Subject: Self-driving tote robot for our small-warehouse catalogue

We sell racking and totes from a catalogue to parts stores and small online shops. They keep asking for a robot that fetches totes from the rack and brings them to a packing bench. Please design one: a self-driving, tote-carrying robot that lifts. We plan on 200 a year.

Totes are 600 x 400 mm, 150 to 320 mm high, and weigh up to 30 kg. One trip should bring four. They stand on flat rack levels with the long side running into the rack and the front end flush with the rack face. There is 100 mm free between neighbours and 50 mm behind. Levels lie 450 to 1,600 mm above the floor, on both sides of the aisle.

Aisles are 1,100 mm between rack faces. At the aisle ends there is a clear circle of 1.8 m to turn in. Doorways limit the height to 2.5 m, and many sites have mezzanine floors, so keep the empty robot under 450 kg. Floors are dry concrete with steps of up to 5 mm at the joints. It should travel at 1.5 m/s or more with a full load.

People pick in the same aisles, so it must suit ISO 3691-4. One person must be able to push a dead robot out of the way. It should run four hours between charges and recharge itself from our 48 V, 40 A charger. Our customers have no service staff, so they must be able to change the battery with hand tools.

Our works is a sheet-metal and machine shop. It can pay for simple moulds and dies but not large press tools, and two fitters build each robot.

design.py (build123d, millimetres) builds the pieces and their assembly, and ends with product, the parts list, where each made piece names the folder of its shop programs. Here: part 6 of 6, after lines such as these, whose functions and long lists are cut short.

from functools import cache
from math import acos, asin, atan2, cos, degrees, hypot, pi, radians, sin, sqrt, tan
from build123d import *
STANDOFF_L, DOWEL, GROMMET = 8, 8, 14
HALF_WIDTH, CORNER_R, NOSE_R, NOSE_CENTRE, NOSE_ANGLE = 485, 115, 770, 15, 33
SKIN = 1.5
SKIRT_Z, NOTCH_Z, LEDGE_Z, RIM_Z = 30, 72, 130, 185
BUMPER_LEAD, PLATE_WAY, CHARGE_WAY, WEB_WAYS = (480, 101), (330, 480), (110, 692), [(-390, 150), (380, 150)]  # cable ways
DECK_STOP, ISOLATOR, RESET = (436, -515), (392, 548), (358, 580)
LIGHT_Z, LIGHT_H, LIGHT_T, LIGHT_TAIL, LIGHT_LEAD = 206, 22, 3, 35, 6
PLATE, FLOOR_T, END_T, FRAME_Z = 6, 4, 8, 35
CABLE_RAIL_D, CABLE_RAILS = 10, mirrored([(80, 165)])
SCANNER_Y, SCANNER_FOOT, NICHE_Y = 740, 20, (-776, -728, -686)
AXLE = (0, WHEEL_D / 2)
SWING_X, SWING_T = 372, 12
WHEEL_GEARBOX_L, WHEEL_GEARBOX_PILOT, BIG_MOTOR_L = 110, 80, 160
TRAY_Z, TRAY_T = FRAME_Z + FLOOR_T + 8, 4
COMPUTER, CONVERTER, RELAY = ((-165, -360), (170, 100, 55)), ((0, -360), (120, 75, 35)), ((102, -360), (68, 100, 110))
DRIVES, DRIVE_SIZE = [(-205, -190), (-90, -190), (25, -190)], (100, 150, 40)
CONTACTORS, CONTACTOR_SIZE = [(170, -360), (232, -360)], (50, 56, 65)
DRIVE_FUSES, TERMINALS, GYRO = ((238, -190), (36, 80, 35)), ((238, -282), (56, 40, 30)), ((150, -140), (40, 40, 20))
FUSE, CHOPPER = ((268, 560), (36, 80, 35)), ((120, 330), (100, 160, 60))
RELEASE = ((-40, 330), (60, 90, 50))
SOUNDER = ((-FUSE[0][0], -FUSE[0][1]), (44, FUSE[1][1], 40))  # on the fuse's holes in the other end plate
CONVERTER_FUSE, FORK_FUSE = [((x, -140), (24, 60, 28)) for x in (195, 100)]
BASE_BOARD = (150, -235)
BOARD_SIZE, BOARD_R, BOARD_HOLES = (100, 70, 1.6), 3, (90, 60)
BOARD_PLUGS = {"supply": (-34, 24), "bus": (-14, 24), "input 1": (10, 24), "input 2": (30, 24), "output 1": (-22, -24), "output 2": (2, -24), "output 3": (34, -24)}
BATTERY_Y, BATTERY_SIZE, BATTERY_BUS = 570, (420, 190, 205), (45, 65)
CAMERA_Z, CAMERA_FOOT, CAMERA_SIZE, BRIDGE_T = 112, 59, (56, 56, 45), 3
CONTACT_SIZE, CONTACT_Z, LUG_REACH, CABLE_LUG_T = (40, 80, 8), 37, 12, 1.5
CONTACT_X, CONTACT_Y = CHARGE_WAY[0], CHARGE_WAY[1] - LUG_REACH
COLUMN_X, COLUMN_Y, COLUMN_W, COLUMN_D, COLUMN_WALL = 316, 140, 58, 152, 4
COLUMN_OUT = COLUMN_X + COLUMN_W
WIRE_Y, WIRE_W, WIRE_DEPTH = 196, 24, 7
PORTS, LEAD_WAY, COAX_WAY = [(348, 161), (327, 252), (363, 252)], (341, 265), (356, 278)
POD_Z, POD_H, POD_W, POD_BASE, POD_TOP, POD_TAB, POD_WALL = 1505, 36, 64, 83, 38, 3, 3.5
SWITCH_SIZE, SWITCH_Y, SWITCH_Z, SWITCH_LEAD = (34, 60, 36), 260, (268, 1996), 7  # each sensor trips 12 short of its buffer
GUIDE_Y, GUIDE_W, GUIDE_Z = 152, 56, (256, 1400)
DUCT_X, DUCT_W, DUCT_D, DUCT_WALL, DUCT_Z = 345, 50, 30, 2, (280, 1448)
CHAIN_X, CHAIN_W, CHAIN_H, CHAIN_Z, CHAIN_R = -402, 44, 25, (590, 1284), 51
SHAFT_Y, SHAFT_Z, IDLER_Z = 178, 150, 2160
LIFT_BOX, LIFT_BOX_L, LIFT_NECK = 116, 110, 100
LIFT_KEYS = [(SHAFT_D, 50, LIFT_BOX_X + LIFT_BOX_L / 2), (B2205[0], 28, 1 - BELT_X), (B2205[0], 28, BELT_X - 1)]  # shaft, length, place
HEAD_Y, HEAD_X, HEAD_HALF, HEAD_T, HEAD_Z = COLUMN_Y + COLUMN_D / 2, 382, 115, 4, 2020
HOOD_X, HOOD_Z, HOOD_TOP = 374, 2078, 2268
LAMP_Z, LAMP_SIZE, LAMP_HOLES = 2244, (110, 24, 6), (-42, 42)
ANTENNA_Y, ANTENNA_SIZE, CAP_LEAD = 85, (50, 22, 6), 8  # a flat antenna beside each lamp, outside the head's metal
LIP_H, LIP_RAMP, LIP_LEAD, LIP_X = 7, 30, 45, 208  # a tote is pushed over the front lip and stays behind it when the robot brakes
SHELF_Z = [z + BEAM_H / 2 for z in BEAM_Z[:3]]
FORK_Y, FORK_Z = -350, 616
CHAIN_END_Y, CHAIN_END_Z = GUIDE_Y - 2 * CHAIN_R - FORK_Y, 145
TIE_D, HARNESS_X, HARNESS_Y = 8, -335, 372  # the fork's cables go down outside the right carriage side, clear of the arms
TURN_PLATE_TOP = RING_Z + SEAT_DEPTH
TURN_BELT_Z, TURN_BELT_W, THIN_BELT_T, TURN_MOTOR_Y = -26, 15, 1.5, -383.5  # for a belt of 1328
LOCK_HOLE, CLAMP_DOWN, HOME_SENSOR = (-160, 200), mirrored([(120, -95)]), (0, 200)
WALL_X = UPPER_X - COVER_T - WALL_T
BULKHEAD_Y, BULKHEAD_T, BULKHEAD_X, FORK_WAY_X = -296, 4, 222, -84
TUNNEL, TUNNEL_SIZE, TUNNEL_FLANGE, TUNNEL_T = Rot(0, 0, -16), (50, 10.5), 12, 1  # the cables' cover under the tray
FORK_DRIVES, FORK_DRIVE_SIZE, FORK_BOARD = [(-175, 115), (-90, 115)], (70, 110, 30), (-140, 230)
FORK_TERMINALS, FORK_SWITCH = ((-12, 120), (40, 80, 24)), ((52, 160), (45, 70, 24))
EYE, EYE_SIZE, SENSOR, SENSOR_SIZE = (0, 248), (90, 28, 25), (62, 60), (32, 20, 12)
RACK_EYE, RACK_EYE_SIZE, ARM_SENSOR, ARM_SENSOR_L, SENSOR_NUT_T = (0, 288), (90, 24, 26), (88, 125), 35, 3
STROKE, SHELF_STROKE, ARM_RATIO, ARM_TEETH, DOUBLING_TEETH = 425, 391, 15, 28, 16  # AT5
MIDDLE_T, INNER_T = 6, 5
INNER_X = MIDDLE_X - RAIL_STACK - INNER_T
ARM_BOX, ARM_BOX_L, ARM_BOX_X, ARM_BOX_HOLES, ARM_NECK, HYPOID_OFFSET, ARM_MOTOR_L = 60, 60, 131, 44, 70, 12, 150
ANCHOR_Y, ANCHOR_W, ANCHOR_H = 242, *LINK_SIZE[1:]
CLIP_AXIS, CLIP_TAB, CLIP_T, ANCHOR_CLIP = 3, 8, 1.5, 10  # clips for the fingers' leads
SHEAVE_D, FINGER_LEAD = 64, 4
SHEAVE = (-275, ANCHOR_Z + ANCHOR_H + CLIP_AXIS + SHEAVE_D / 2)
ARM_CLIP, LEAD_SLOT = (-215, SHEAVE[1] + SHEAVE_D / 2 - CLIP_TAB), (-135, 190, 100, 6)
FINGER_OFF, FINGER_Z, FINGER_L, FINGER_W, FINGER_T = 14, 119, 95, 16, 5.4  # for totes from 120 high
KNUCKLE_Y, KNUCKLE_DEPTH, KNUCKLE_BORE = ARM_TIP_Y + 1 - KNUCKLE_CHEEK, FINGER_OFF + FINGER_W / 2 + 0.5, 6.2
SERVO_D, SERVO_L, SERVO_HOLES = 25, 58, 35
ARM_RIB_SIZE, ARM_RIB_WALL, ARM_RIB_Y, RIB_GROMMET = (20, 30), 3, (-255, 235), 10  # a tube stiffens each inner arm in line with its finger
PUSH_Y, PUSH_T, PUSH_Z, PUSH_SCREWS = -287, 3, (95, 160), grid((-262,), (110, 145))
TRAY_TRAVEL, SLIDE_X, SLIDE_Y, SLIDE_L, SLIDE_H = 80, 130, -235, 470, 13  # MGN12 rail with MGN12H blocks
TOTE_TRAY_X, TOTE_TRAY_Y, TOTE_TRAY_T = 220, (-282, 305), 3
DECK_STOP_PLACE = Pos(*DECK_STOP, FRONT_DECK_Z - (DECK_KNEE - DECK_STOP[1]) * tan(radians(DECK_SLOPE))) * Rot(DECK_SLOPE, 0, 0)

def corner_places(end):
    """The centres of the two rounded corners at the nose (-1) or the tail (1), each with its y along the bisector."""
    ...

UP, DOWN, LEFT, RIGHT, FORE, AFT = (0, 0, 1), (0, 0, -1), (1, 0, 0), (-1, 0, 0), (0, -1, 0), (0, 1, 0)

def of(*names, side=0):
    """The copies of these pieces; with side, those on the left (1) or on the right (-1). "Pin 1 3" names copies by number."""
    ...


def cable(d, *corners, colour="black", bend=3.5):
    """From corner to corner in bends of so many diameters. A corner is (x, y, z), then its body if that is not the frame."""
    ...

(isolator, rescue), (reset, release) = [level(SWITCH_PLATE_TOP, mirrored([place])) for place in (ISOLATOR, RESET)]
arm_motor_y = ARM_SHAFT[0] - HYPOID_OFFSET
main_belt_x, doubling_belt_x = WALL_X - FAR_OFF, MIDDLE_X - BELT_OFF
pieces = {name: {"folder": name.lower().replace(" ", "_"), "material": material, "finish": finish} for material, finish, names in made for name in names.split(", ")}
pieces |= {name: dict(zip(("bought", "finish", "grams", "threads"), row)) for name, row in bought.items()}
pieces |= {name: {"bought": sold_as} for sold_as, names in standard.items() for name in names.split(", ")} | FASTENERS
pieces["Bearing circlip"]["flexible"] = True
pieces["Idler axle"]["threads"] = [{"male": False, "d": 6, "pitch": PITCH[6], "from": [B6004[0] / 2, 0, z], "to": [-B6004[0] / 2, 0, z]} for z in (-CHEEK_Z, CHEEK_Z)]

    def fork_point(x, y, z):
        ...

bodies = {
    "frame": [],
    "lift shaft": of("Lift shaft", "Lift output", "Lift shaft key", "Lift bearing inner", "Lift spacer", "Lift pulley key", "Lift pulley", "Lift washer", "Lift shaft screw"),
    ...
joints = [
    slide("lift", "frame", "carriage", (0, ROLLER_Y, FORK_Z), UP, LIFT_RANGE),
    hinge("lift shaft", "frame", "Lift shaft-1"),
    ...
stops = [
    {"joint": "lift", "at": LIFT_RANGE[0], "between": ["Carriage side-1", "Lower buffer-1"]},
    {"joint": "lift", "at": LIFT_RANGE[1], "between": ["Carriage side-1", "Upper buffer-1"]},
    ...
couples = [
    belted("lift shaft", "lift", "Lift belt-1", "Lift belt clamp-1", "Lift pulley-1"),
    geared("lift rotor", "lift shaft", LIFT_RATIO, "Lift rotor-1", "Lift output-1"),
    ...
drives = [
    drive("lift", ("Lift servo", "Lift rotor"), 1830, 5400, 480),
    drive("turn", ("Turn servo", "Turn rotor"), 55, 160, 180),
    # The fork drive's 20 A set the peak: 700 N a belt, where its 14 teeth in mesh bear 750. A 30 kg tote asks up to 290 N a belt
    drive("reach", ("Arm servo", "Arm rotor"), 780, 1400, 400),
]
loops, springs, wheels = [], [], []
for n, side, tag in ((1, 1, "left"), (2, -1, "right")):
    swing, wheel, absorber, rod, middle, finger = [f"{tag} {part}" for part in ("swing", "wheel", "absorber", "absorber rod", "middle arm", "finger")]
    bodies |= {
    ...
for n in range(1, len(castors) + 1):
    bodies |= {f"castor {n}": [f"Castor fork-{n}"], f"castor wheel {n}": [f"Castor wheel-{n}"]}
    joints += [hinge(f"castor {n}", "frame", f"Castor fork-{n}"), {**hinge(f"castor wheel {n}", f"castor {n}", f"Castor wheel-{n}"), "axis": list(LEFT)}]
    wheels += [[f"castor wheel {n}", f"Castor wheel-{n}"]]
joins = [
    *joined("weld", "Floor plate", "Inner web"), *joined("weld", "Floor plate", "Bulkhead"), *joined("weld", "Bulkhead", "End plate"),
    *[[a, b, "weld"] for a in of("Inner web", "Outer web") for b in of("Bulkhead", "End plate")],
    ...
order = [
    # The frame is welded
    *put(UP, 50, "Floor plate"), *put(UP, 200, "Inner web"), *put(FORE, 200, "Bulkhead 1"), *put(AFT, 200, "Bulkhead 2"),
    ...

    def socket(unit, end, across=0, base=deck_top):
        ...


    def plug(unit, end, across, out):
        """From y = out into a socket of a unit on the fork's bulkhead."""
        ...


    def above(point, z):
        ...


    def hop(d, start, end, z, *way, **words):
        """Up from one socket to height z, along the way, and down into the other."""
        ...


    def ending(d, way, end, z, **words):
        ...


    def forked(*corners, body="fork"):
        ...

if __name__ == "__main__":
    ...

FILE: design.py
    def through_web(side, end, z):
        """From the wheel bay through the web's cable way; from the rear, under the lift drive and over the wheel's gearbox at height z."""
        y, height = WEB_WAYS[end > 0]
        inside = [(286, y, height), (286, y, 70), (272, 90, 70), (272, 90, z), (272, -70, z)] if end > 0 else [(272, y, height), (272, y + 50, z)]
        return [(side * x, y, z) for x, y, z in [(335, y, height), *inside]]

    def down_column(side, way=LEAD_WAY, z=180):
        return [(side * way[0], way[1], 88), (side * way[0], WEB_WAYS[1][0], 88), *through_web(side, 1, z)]

    def under_switch(place, depth=30, along=0):
        return tuple((place * Pos(0, along, -depth)).position)

    def wheel_socket(side, back):
        return (side * (SWING_X - WHEEL_GEARBOX_L - back), 0, AXLE[1] + 50, f"{'left' if side > 0 else 'right'} swing")

    def release_socket(end, across):
        return socket(RELEASE, end, across, FRAME_Z + FLOOR_T)

    def light_lead(place, side, end):
        """The rear lights have a plug and a slack loop each, which lets the deck rise far enough to reach it."""
        loop = [(side * x, y, z) for x, y, z in ((335, 585, 190), (318, 600, 140), (316, 500, 140))] * (end > 0)
        way = [tuple((place * Pos(0, reach, LIGHT_Z)).position) for reach in (CORNER_R - 1, 0)] + loop + through_web(side, end, 175)
        return ending(4, way, base_terminal(f"output {1 + (end > 0)}"), 175)

    def on_rails(x, d):
        y, z = CABLE_RAILS[0]
        return [(x, end * (y + 20), z + (CABLE_RAIL_D + d) / 2) for end in (-1, 1)]

    def base_terminal(name):
        u, v = BOARD_PLUGS[name]
        return (BASE_BOARD[0] + u, BASE_BOARD[1] + v, TRAY_Z + STANDOFF_L + BOARD_SIZE[2])

    def fork_terminal(name):
        u, v = BOARD_PLUGS[name]
        x, y, z = FORK_BOARD[0] + u, BULKHEAD_Y + BULKHEAD_T - STANDOFF_L - BOARD_SIZE[2], FORK_BOARD[1] + v
        return [(x, y - 35, z), (x, y, z)]

    lift_drive, right_drive, left_drive = base_drives = [(place, DRIVE_SIZE) for place in DRIVES]
    arm_drive, turn_drive = [(place, FORK_DRIVE_SIZE) for place in FORK_DRIVES]
    plus, minus = [(place, CONTACTOR_SIZE) for place in CONTACTORS]
    pole_x, pole_z, battery_rear = BATTERY_SIZE[0] / 2 + 22, LEDGE_Z + BATTERY_SIZE[2] - 60, BATTERY_Y + BATTERY_SIZE[1] / 2
    fuse_in, fuse_out = [socket(FUSE, end, 0, LEDGE_Z) for end in (1, -1)]
    chain_y, loop_y, lift_motor_x = GUIDE_Y - CHAIN_H / 2 - 1, CHAIN_END_Y - CHAIN_H / 2 - 1, LIFT_KEYS[0][2]
    lead_z, wall_lead_x, slot_x = [SHEAVE[1] + way * SHEAVE_D / 2 for way in (-1, 1)], WALL_X - FINGER_LEAD, INNER_X + INNER_T / 2

    def under_cover(lane, *places):
        return [tuple((TUNNEL * Pos(lane, place, TUNNEL_SIZE[1] / 2)).position) for place in places]

    def through_hub(lane, z, end):
        """Up through the turn bearing from height z, and under the cover into the nose."""
        way = under_cover(lane, 15, -70, end)
        return [*forked(above(way[0], z), body="carriage"), *forked(*way)]

    def to_fork(shift, d, end):
        """Over the rails, up the duct, down the drag chain, down outside the carriage, and under the cantilever to the turn bearing.
        From the ties on the cantilever arm to the cover the cable hangs free for over 450, which takes up the fork's turn."""
        duct, x, y = (shift - DUCT_X, COLUMN_Y + COLUMN_D + DUCT_D / 2), CHAIN_X + shift, HARNESS_Y - shift
        return [*on_rails(-54 + shift, d), (-80 + shift, 160, 200), (-140 + shift, 290, 200), (-185, 366 + shift, 250), (duct[0], 380, 250), (*duct, 250), (*duct, DUCT_Z[1] + 40), (-420, duct[1], DUCT_Z[1] + 40),
                (x - 8, 245, GUIDE_Z[1] + 38), (x, chain_y, GUIDE_Z[1] + 38), (x, chain_y, CHAIN_Z[0] - CHAIN_R),
                *forked((x, loop_y, CHAIN_Z[0] - CHAIN_R - FORK_Z), (x, loop_y, 194), (HARNESS_X, y, 194), (HARNESS_X, y, -70), (-262 - shift, y, -70),
                        (-240, 282 - shift, -114), (-160, 250 - shift, -114), (shift - 5, 130, -122), body="carriage"), *through_hub(shift - 5, -122, end)]

    def finger_lead(side, tag):
        """Along the wall to a clip on the belt anchor, round the middle arm's sheave, and from a clip on the inner arm down its slot and through its rib to the servo.
        The sheave travels half as far as the inner arm, so the lead stays taut."""
        belt, servo, rib, (low, high) = doubling_belt_x, INNER_X + INNER_T + FINGER_OFF, INNER_X + INNER_T + ARM_RIB_SIZE[0] / 2, lead_z
        runs = {
            "fork": [(40 + side * FORK_BOARD[0], -347, 245), (215, -345, 268), (wall_lead_x, -312, 265), (wall_lead_x, 200, 265), (wall_lead_x, 245, low + 3), (wall_lead_x, 292, low), (belt, 292, low), (belt, ANCHOR_Y - ANCHOR_CLIP, low)],
            f"{tag} middle arm": [(belt, SHEAVE[0] - SHEAVE_D / 2 - 1, z) for z in lead_z],
            "inner arms": [(belt, ARM_CLIP[0], high), (belt, LEAD_SLOT[0], high), (slot_x, LEAD_SLOT[0], 222), (slot_x, LEAD_SLOT[0], 156), (rib, LEAD_SLOT[0], 143),
                           (rib, LEAD_SLOT[0], FINGER_Z), (rib, ARM_RIB_Y[1] - 40, FINGER_Z), (servo, ARM_RIB_Y[1], FINGER_Z), (servo, KNUCKLE_Y - SERVO_L, FINGER_Z)],
        }
        way = [corner for body, run in runs.items() for corner in forked(*[(side * x, y, z) for x, y, z in run], body=body)]
        return cable(FINGER_LEAD, *forked(*fork_terminal(f"output {1 + (side > 0)}")[::-1]), *way, bend=SHEAVE_D / 2 / FINGER_LEAD)

    # Supply rails
    #   48 V, 100 A: battery, main fuse beside it, isolator, a contactor in each pole. From there each base drive has its own leads and a 40 A fuse; the brake chopper, which takes the
    #     motors' energy when the contactors are open, has 20 A, and so have the two fork drives, through the chain.
    #     Charging: the two contacts under the tail, 40 A, dead until the computer tells the battery over CAN to switch its charge port. A hand charger, 10 A, in the rescue socket
    #     wakes a flat battery by its fifth pole and charges it where the robot stands.
    #   24 V, 10 A, permanent: converter, fed over its own fuse ahead of the contactors; computer, safety controller, the base's board, sensors, lamps, the fork's network switch with
    #     both its cameras, and the logic of all five drives, which so keep their positions.
    #   24 V, 8 A, switched by the safety controller: the five brakes, through their drives, and the fork's board with the finger servos.
    #   24 V, 5 A, brake release: from the permanent rail or from a hand pack in the rescue socket, past drives and safety controller. The key's first position frees both wheels for
    #     pushing; the second, which springs back, frees lift, turn and arms, whose idle drives short their windings so that they move slowly. Either one holds all torque off.
    #   5 V, 1 A: a regulator on each I/O board.
    # The terminals in the base and in the fork hand both 24 V rails and the safety controller's two safe-torque-off channels to every drive, by one control lead each.
    # Motors: base drive 1 lift, 2 right wheel, 3 left wheel; fork drive 1 arms, 2 turn. Each has a power-and-brake cable and an encoder cable.
    # Fingers: each servo takes 24 V and CAN from the fork's board and reports its output's angle. The arms pull only when both fingers are down, and leave a tote only when both are up.
    # Emergency stop: buttons and bumpers go to the safety controller. It lets the drives brake for 1 s at most, then takes off their torque, cuts the switched 24 V,
    #   so that the brakes close, and drops both contactors. The reset button arms it again.
    # Protective stop: a scanner's protective field stops all axes and takes off their torque; the contactors stay in, and 2 s after the field is clear the robot sounds and goes on.
    #   From both wheels' safety encoders the controller selects the fields: 0.15 m at a creep, 1.5 m at full speed, a ring for turning, and only the end that leads.
    #   The warning fields slow the robot.
    # Radio: the computer's Wi-Fi has an antenna at each end of the head, on coax down each column.
    # Inputs: limit sensors on the lift's drive; the safety controller's stop and warning signals on the base's board; home, tote and arm sensors on the fork's board. Lift, turn and wheels
    #   run only while the arm sensor finds the push plate at home. Cameras and the inertial sensor are on the computer.
    # Outputs: corner lights and head lamps on the base's board, the sounder on the safety controller. CAN joins computer, battery, safety controller, boards and drives.
    # The cables are drawn one by one, without their plugs and without the ties that hold them to the rails, webs and brackets
    cables = [
        # 48 V
        ending(8, [(pole_x, fuse_in[1], pole_z)], fuse_in, pole_z, colour="red"),
        hop(8, fuse_out, under_switch(isolator, 18, -5), 215, colour="red"),
        hop(8, under_switch(isolator, 18, 5), socket(plus, 1), 200, (310, 556, 200), (283, 505, 200), (262, 440, 200), (262, 85, 200), (262, -60, 200), colour="red"),
        ending(8, [(pole_x, BATTERY_Y - 12, pole_z), (262, BATTERY_Y - 12, pole_z), (262, BATTERY_Y - 12, 200), (246, 505, 200), (250, 150, 200), (250, -250, 200)], socket(minus, 1), 200),
        *[cable(6, (x, CHARGE_WAY[1], CONTACT_Z + 18), (x, CHARGE_WAY[1], 205), (x / 4, 725, 215), (x / 4, 725, pole_z - 10), (x / 4, battery_rear + 32, pole_z - 10), colour=colour)
          for x, colour in ((CONTACT_X, "red"), (-CONTACT_X, "black"))],
        hop(8, socket(plus, -1), socket(DRIVE_FUSES, -1), 186, colour="red"),
        *[hop(6, socket(DRIVE_FUSES, 1, 7 * k - 10.5), socket(unit, -1, 30), 156 - 8 * k, colour="red") for k, unit in enumerate(base_drives)],
        *[hop(6, socket(minus, -1, 8 * k - 16), socket(unit, -1, 18), 200 - 8 * k) for k, unit in enumerate(base_drives)],
        *[hop(5, start, socket(CHOPPER, -1, across, FRAME_Z + FLOOR_T), 178, *on_rails(x, 5), (x, 200, 178), colour=colour)
          for start, x, across, colour in ((socket(DRIVE_FUSES, 1, 10.5), 74, 10, "red"), (socket(minus, -1, 8), 67, -10, "black"))],
        hop(4, socket(plus, 1, 12), socket(CONVERTER_FUSE, 1), 140, colour="red"), hop(4, socket(CONVERTER_FUSE, -1), socket(CONVERTER, 1, 40), 135, colour="red"),
        hop(4, socket(minus, 1, 12), socket(CONVERTER, 1, 30), 172),
        *[hop(5, socket(pole, -1, 16), socket(FORK_FUSE, -1, across), 168, colour=colour) for pole, across, colour in ((plus, -5, "red"), (minus, 5, "black"))],
        # 24 V, the safety controller's outputs, and the drives' control leads
        hop(5, socket(CONVERTER, -1, -40), socket(COMPUTER, -1, 55), 130), hop(5, socket(CONVERTER, -1, 40), socket(RELAY, -1, -12), 182), hop(5, socket(CONVERTER, 1, 15), base_terminal("supply"), 110),
        hop(6, socket(CONVERTER, 1), socket(TERMINALS, -1, -15), 178), hop(6, socket(RELAY, 1, 16), socket(TERMINALS, -1), 186, colour="yellow"),
        *[hop(6, socket(TERMINALS, 1, 8 * k - 18), socket(unit, -1, -25), 130 - 7 * k, colour="yellow") for k, unit in enumerate(base_drives)],
        *[hop(4, socket(RELAY, 1, 12), socket(pole, 1, -14), 178) for pole in (plus, minus)],
        *[hop(4, socket(RELAY, 1, -8 * k), base_terminal(f"input {k}"), 176, colour="grey") for k in (1, 2)],
        hop(4, socket(SOUNDER, 1, 0, LEDGE_Z), socket(RELAY, -1, -6), 190),
        # CAN and the floor camera
        hop(4, socket(COMPUTER, 1, 55), base_terminal("bus"), 145, colour="grey"), hop(4, socket(COMPUTER, 1, 45), socket(GYRO, -1), 150, colour="grey"),
        hop(4, socket(COMPUTER, 1, 35), socket(RELAY, 1, -12), 180, colour="grey"), hop(4, socket(COMPUTER, 1, -50), socket(lift_drive, -1), 135, colour="grey"),
        *[hop(4, socket(a, 1, 35), socket(b, 1, -35), 110, colour="grey") for a, b in ((lift_drive, right_drive), (right_drive, left_drive))],
        hop(4, socket(left_drive, -1), socket(TERMINALS, -1, 15), 108, colour="grey"),
        ending(4, [(BATTERY_BUS[0], y, LEDGE_Z + BATTERY_BUS[1]) for y in (BATTERY_Y - BATTERY_SIZE[1] / 2 - 10, 250)] + on_rails(BATTERY_BUS[0], 4)[::-1], socket(COMPUTER, 1, 5), 172, colour="grey"),
        hop(5, (0, 9 - CAMERA_SIZE[1] / 2, CAMERA_Z + CAMERA_SIZE[2]), socket(COMPUTER, 1, 20), 185, colour="grey"),
        # Motors in the base
        hop(8, socket(lift_drive, 1, 15), (lift_motor_x, SHAFT_Y + LIFT_NECK + 45, SHAFT_Z + 50), 174, *on_rails(-85, 8), (-162, 260, 190), (-165, 323, 250), colour="orange"),
        hop(5, socket(lift_drive, 1, -10), (lift_motor_x, SHAFT_Y + LIFT_NECK + BIG_MOTOR_L - 32, SHAFT_Z + 50), 195, *on_rails(-76, 5), (-130, 330, 180), (-150, 406, 225), (-190, 406, 225), colour="green"),
        *[hop(d, socket(unit, 1, across), wheel_socket(side, back), 190, colour=colour)
          for unit, side in ((left_drive, 1), (right_drive, -1)) for d, across, back, colour in ((8, 10, 45, "orange"), (5, -10, BIG_MOTOR_L - 32, "green"))],
        *[hop(5, wheel_socket(side, BIG_MOTOR_L - 26), socket(RELAY, 1, 24 * side), 198, colour="green") for side in (1, -1)],
        # Brake release and rescue
        *[ending(4, [start, above(start, z), (-250, 540, z), (-228, 460, z), (-150, 455, z)], release_socket(1, across), z, colour=colour)
          for start, z, across, colour in ((under_switch(release), 207, -10, "blue"), (under_switch(rescue, along=-5), 213, 10, "red"))],
        cable(6, under_switch(rescue, along=5), under_switch(rescue, 58, 5), (-300, 600, 222), (-235, battery_rear + 16, pole_z - 10), (-40, battery_rear + 16, pole_z - 10), colour="red"),
        hop(5, release_socket(-1, -6), socket(TERMINALS, 1, 20), 174, *on_rails(-37, 5)[::-1], (-37, -130, 212), colour="yellow"),
        hop(4, release_socket(-1, 2), socket(RELAY, 1, -20), 174, *on_rails(-31, 4)[::-1], (-31, -130, 188), colour="yellow"),
        *[hop(4, release_socket(-1, 3 + 15 * side), wheel_socket(side, 38), 182, (-25, 100, 182), (side * 150, 45, 196), colour="orange") for side in (1, -1)],
        hop(4, release_socket(-1, -20), (lift_motor_x, SHAFT_Y + LIFT_NECK + 38, SHAFT_Z + 50), 190, (-150, 300, 190), (-165, 316, 230), (-193, 316, 230), colour="orange"),
        # Scanners, bumpers, buttons, limit sensors and lamps
        # Each scanner has one lead for its supply and outputs, and one that selects its fields
        *[ending(5, [(x, 33 - SCANNER_Y, LEDGE_Z + 25), (x, -520, LEDGE_Z + 25), (60 + x, -470, 185)], socket(RELAY, -1, across), 185, colour="grey") for x, across in ((3, 0), (-3, -20))],
        *[ending(5, [(x, y, z) for x, y in ((0, SCANNER_Y - 33), (0, battery_rear + 8), (228, battery_rear + 8), (228, 440))] + [(lane, 230, 175), *on_rails(lane, 5)[::-1]], socket(RELAY, 1, across), 182, colour="grey")
          for z, lane, across in ((LEDGE_Z + 25, 56, 0), (LEDGE_Z + 31, 61, 20))],
        *[ending(4, [(HALF_WIDTH, end * BUMPER_LEAD[0], BUMPER_LEAD[1]), (PLATE_WAY[0], end * PLATE_WAY[1], BUMPER_LEAD[1]), (PLATE_WAY[0], end * PLATE_WAY[1], WEB_WAYS[0][1]),
                     *through_web(1, end, 185)], socket(RELAY, end, 5), 185) for end in (1, -1)],
        ending(4, [tuple((DECK_STOP_PLACE * Pos(0, 0, -z)).position) for z in (30, 48)] + [(345, -470, 195), *through_web(1, -1, 190)], socket(RELAY, -1, 12), 190, colour="yellow"),
        *[ending(4, [(side * x, y, z) for x, y, z in ((COLUMN_OUT + 7.5, WIRE_Y, POD_Z), (COLUMN_OUT - 4.5, WIRE_Y, POD_Z), (COLUMN_OUT - 4.5, WIRE_Y, 244), (390, 225, 244), (390, 350, 244))]
                 + through_web(side, 1, 190), socket(RELAY, 1, 4 * side), 190, colour="yellow") for side in (1, -1)],
        ending(4, [under_switch(reset), (*RESET, 180), (345, 450, 170), *through_web(1, 1, 195)], socket(RELAY, 1, 8), 195, colour="blue"),
        *[ending(4, [(side * (HOOD_X - 1), HEAD_Y, LAMP_Z), (side * LEAD_WAY[0], HEAD_Y, LAMP_Z), (side * LEAD_WAY[0], LEAD_WAY[1], LAMP_Z), *down_column(side)], base_terminal("output 3"), 180) for side in (1, -1)],
        *[ending(4, [(-COLUMN_X, LEAD_WAY[1] + 2, z), (-LEAD_WAY[0], LEAD_WAY[1], z), *down_column(-1)], socket(lift_drive, 1, -18 - 7 * k), 180, colour="grey") for k, z in enumerate(SWITCH_Z, 1)],
        *[light_lead(place, side, end) for end in (1, -1) for place, side in zip(corner_places(end), (1, -1))],
        # Antennas
        *[ending(5, [(side * (HOOD_X - 1), HEAD_Y + side * ANTENNA_Y, LAMP_Z), (side * x, HEAD_Y + side * ANTENNA_Y, LAMP_Z), (side * COAX_WAY[0], COAX_WAY[1], LAMP_Z - drop),
                     *down_column(side, COAX_WAY, 203)], socket(COMPUTER, 1, 5 * side - 30), 203) for side, x, drop in ((1, COAX_WAY[0], 50), (-1, 325, 14))],
        # To the fork, in cables rated for chains and torsion: 48 V; both 24 V rails with safe torque off and CAN; shielded Ethernet
        cable(9, socket(FORK_FUSE, 1), above(socket(FORK_FUSE, 1), 200), (20, -170, 205), (-65, -170, 200), *to_fork(-11, 9, -378), *forked(*plug(turn_drive, -1, -10, -360))),
        cable(8, socket(TERMINALS, 1, 14), above(socket(TERMINALS, 1, 14), 206), (60, -215, 208), (-55, -200, 200), *to_fork(-1, 8, -361),
              *forked((-85, -345, 70), *plug(FORK_TERMINALS, -1, 0, -345))),
        cable(6, socket(COMPUTER, 1, -10), above(socket(COMPUTER, 1, -10), 200), *to_fork(8, 6, -360), *forked((-70, -346, 48), (25, -344, 62), *plug(FORK_SWITCH, -1, -8, -344))),
        # In the fork
        cable(6, *forked(*plug(turn_drive, -1, -23, -348)[::-1], *plug(arm_drive, -1, 17, -348)), colour="orange"),
        *[cable(5, *forked(*plug(FORK_TERMINALS, 1, across, out)[::-1], *plug(unit, 1, -22, out)), colour="yellow") for unit, across, out in ((turn_drive, -13, -343), (arm_drive, -7, -349))],
        *[cable(4, *forked(*plug(FORK_TERMINALS, 1, across, -338)[::-1], (across - 20, -338, 200), *fork_terminal(name)), colour="grey") for name, across in (("supply", -1), ("bus", 5))],
        cable(4, *forked(*plug(FORK_TERMINALS, 1, 12, -338)[::-1], *plug(FORK_SWITCH, 1, -12, -338))),
        cable(5, *forked(*plug(FORK_SWITCH, 1, 4, -345)[::-1], (EYE[0] + 25, -345, EYE[1]), (EYE[0] + 25, BULKHEAD_Y - EYE_SIZE[2], EYE[1])), colour="grey"),
        cable(5, *forked((35, RACK_EYE[1] - RACK_EYE_SIZE[1] / 2, -20), (35, 258, -20), *under_cover(17, 245, 100, -358), (-55, -349, 34), (50, -349, 45), *plug(FORK_SWITCH, -1, 6, -349)), colour="grey"),
        *[cable(d, *forked(*plug(turn_drive, 1, across, TURN_MOTOR_Y)[::-1], (-60, TURN_MOTOR_Y, z), (-40, TURN_MOTOR_Y, z)), colour=colour) for d, across, z, colour in ((6, -8, 146, "orange"), (5, 12, 199, "green"))],
        *[cable(d, *forked(*plug(arm_drive, 1, across, y)[::-1], (arm_drive[0][0] + across, y, 268), (205, y, 268), (205, arm_motor_y, z), (ARM_BOX_X + 40, arm_motor_y, z)), colour=colour)
          for d, across, y, z, colour in ((6, -5, -382, 145, "orange"), (5, 15, -362, 218, "green"))],
        cable(4, *forked((SENSOR[0], BULKHEAD_Y - SENSOR_SIZE[2], SENSOR[1]), (SENSOR[0], -332, SENSOR[1]), (74, -332, 110), (74, -332, 214), (-60, -332, 214), *fork_terminal("input 2")), colour="grey"),
        cable(4, *forked((ARM_SENSOR[0], PUSH_Y - 1.5 - ARM_SENSOR_L, ARM_SENSOR[1]), (ARM_SENSOR[0], -340, ARM_SENSOR[1]), (ARM_SENSOR[0], -340, 222), (-60, -340, 222), *fork_terminal("output 3")), colour="grey"),
        cable(4, *forked((0, HOME_SENSOR[1] + 6, TURN_PLATE_TOP + 7), (0, 250, TURN_PLATE_TOP + 7), (0, 250, -110), body="carriage"), *through_hub(10, -110, -372),
              *forked((-80, -362, 110), (-60, -358, 200), *fork_terminal("input 1")), colour="grey"),
        finger_lead(1, "left"), finger_lead(-1, "right"),
    ]

    product = {
        "name": "Tote-handling mobile robot with lifting fork",
        "yearly": 200,
        "pieces": pieces, "bodies": bodies, "joins": joins, "joints": joints, "stops": stops, "loops": loops, "couples": couples, "springs": springs, "drives": drives,
        "followers": [{"joint": "tray", "between": ["Tote tray-1", "Tray catch-1"], "toward": 1}],
        "rolls": {"along": list(FORE), "wheels": wheels},
        "tools": [{"on": "Tote tray-1", "at": fork_point(0, 0, SLIDE_H + TOTE_TRAY_T), "payload_kg": 30}],
        "carries": [{"on": [copy], "newtons": 300} for copy in of("Tote tray", "Shelf")],
        "cables": cables,
        "order": order,
        "show": [
            {"move": {"roll": 600}, "seconds": 1},
            {"move": {"lift": 1000}, "seconds": 1},
            {"move": {"turn": 90}, "seconds": 0.7},
            {"move": {"reach": STROKE}, "seconds": 0.8},
            {"move": {"left finger": 90, "right finger": 90}, "seconds": 0.3},
            {"move": {"reach": 0}, "seconds": 0.8},
            {"move": {"turn": 0, "lift": SHELF_Z[1] + SKIN + LIP_H - FORK_Z - SLIDE_H}, "seconds": 1},
            {"move": {"reach": SHELF_STROKE}, "seconds": 0.7},
            {"move": {"left finger": 0, "right finger": 0}, "seconds": 0.3},
            {"move": {"reach": 0}, "seconds": 0.6},
        ],
        "spec": {"size": [1000, 1600, 2268], "grams": 350000, "volts": 48},
    }
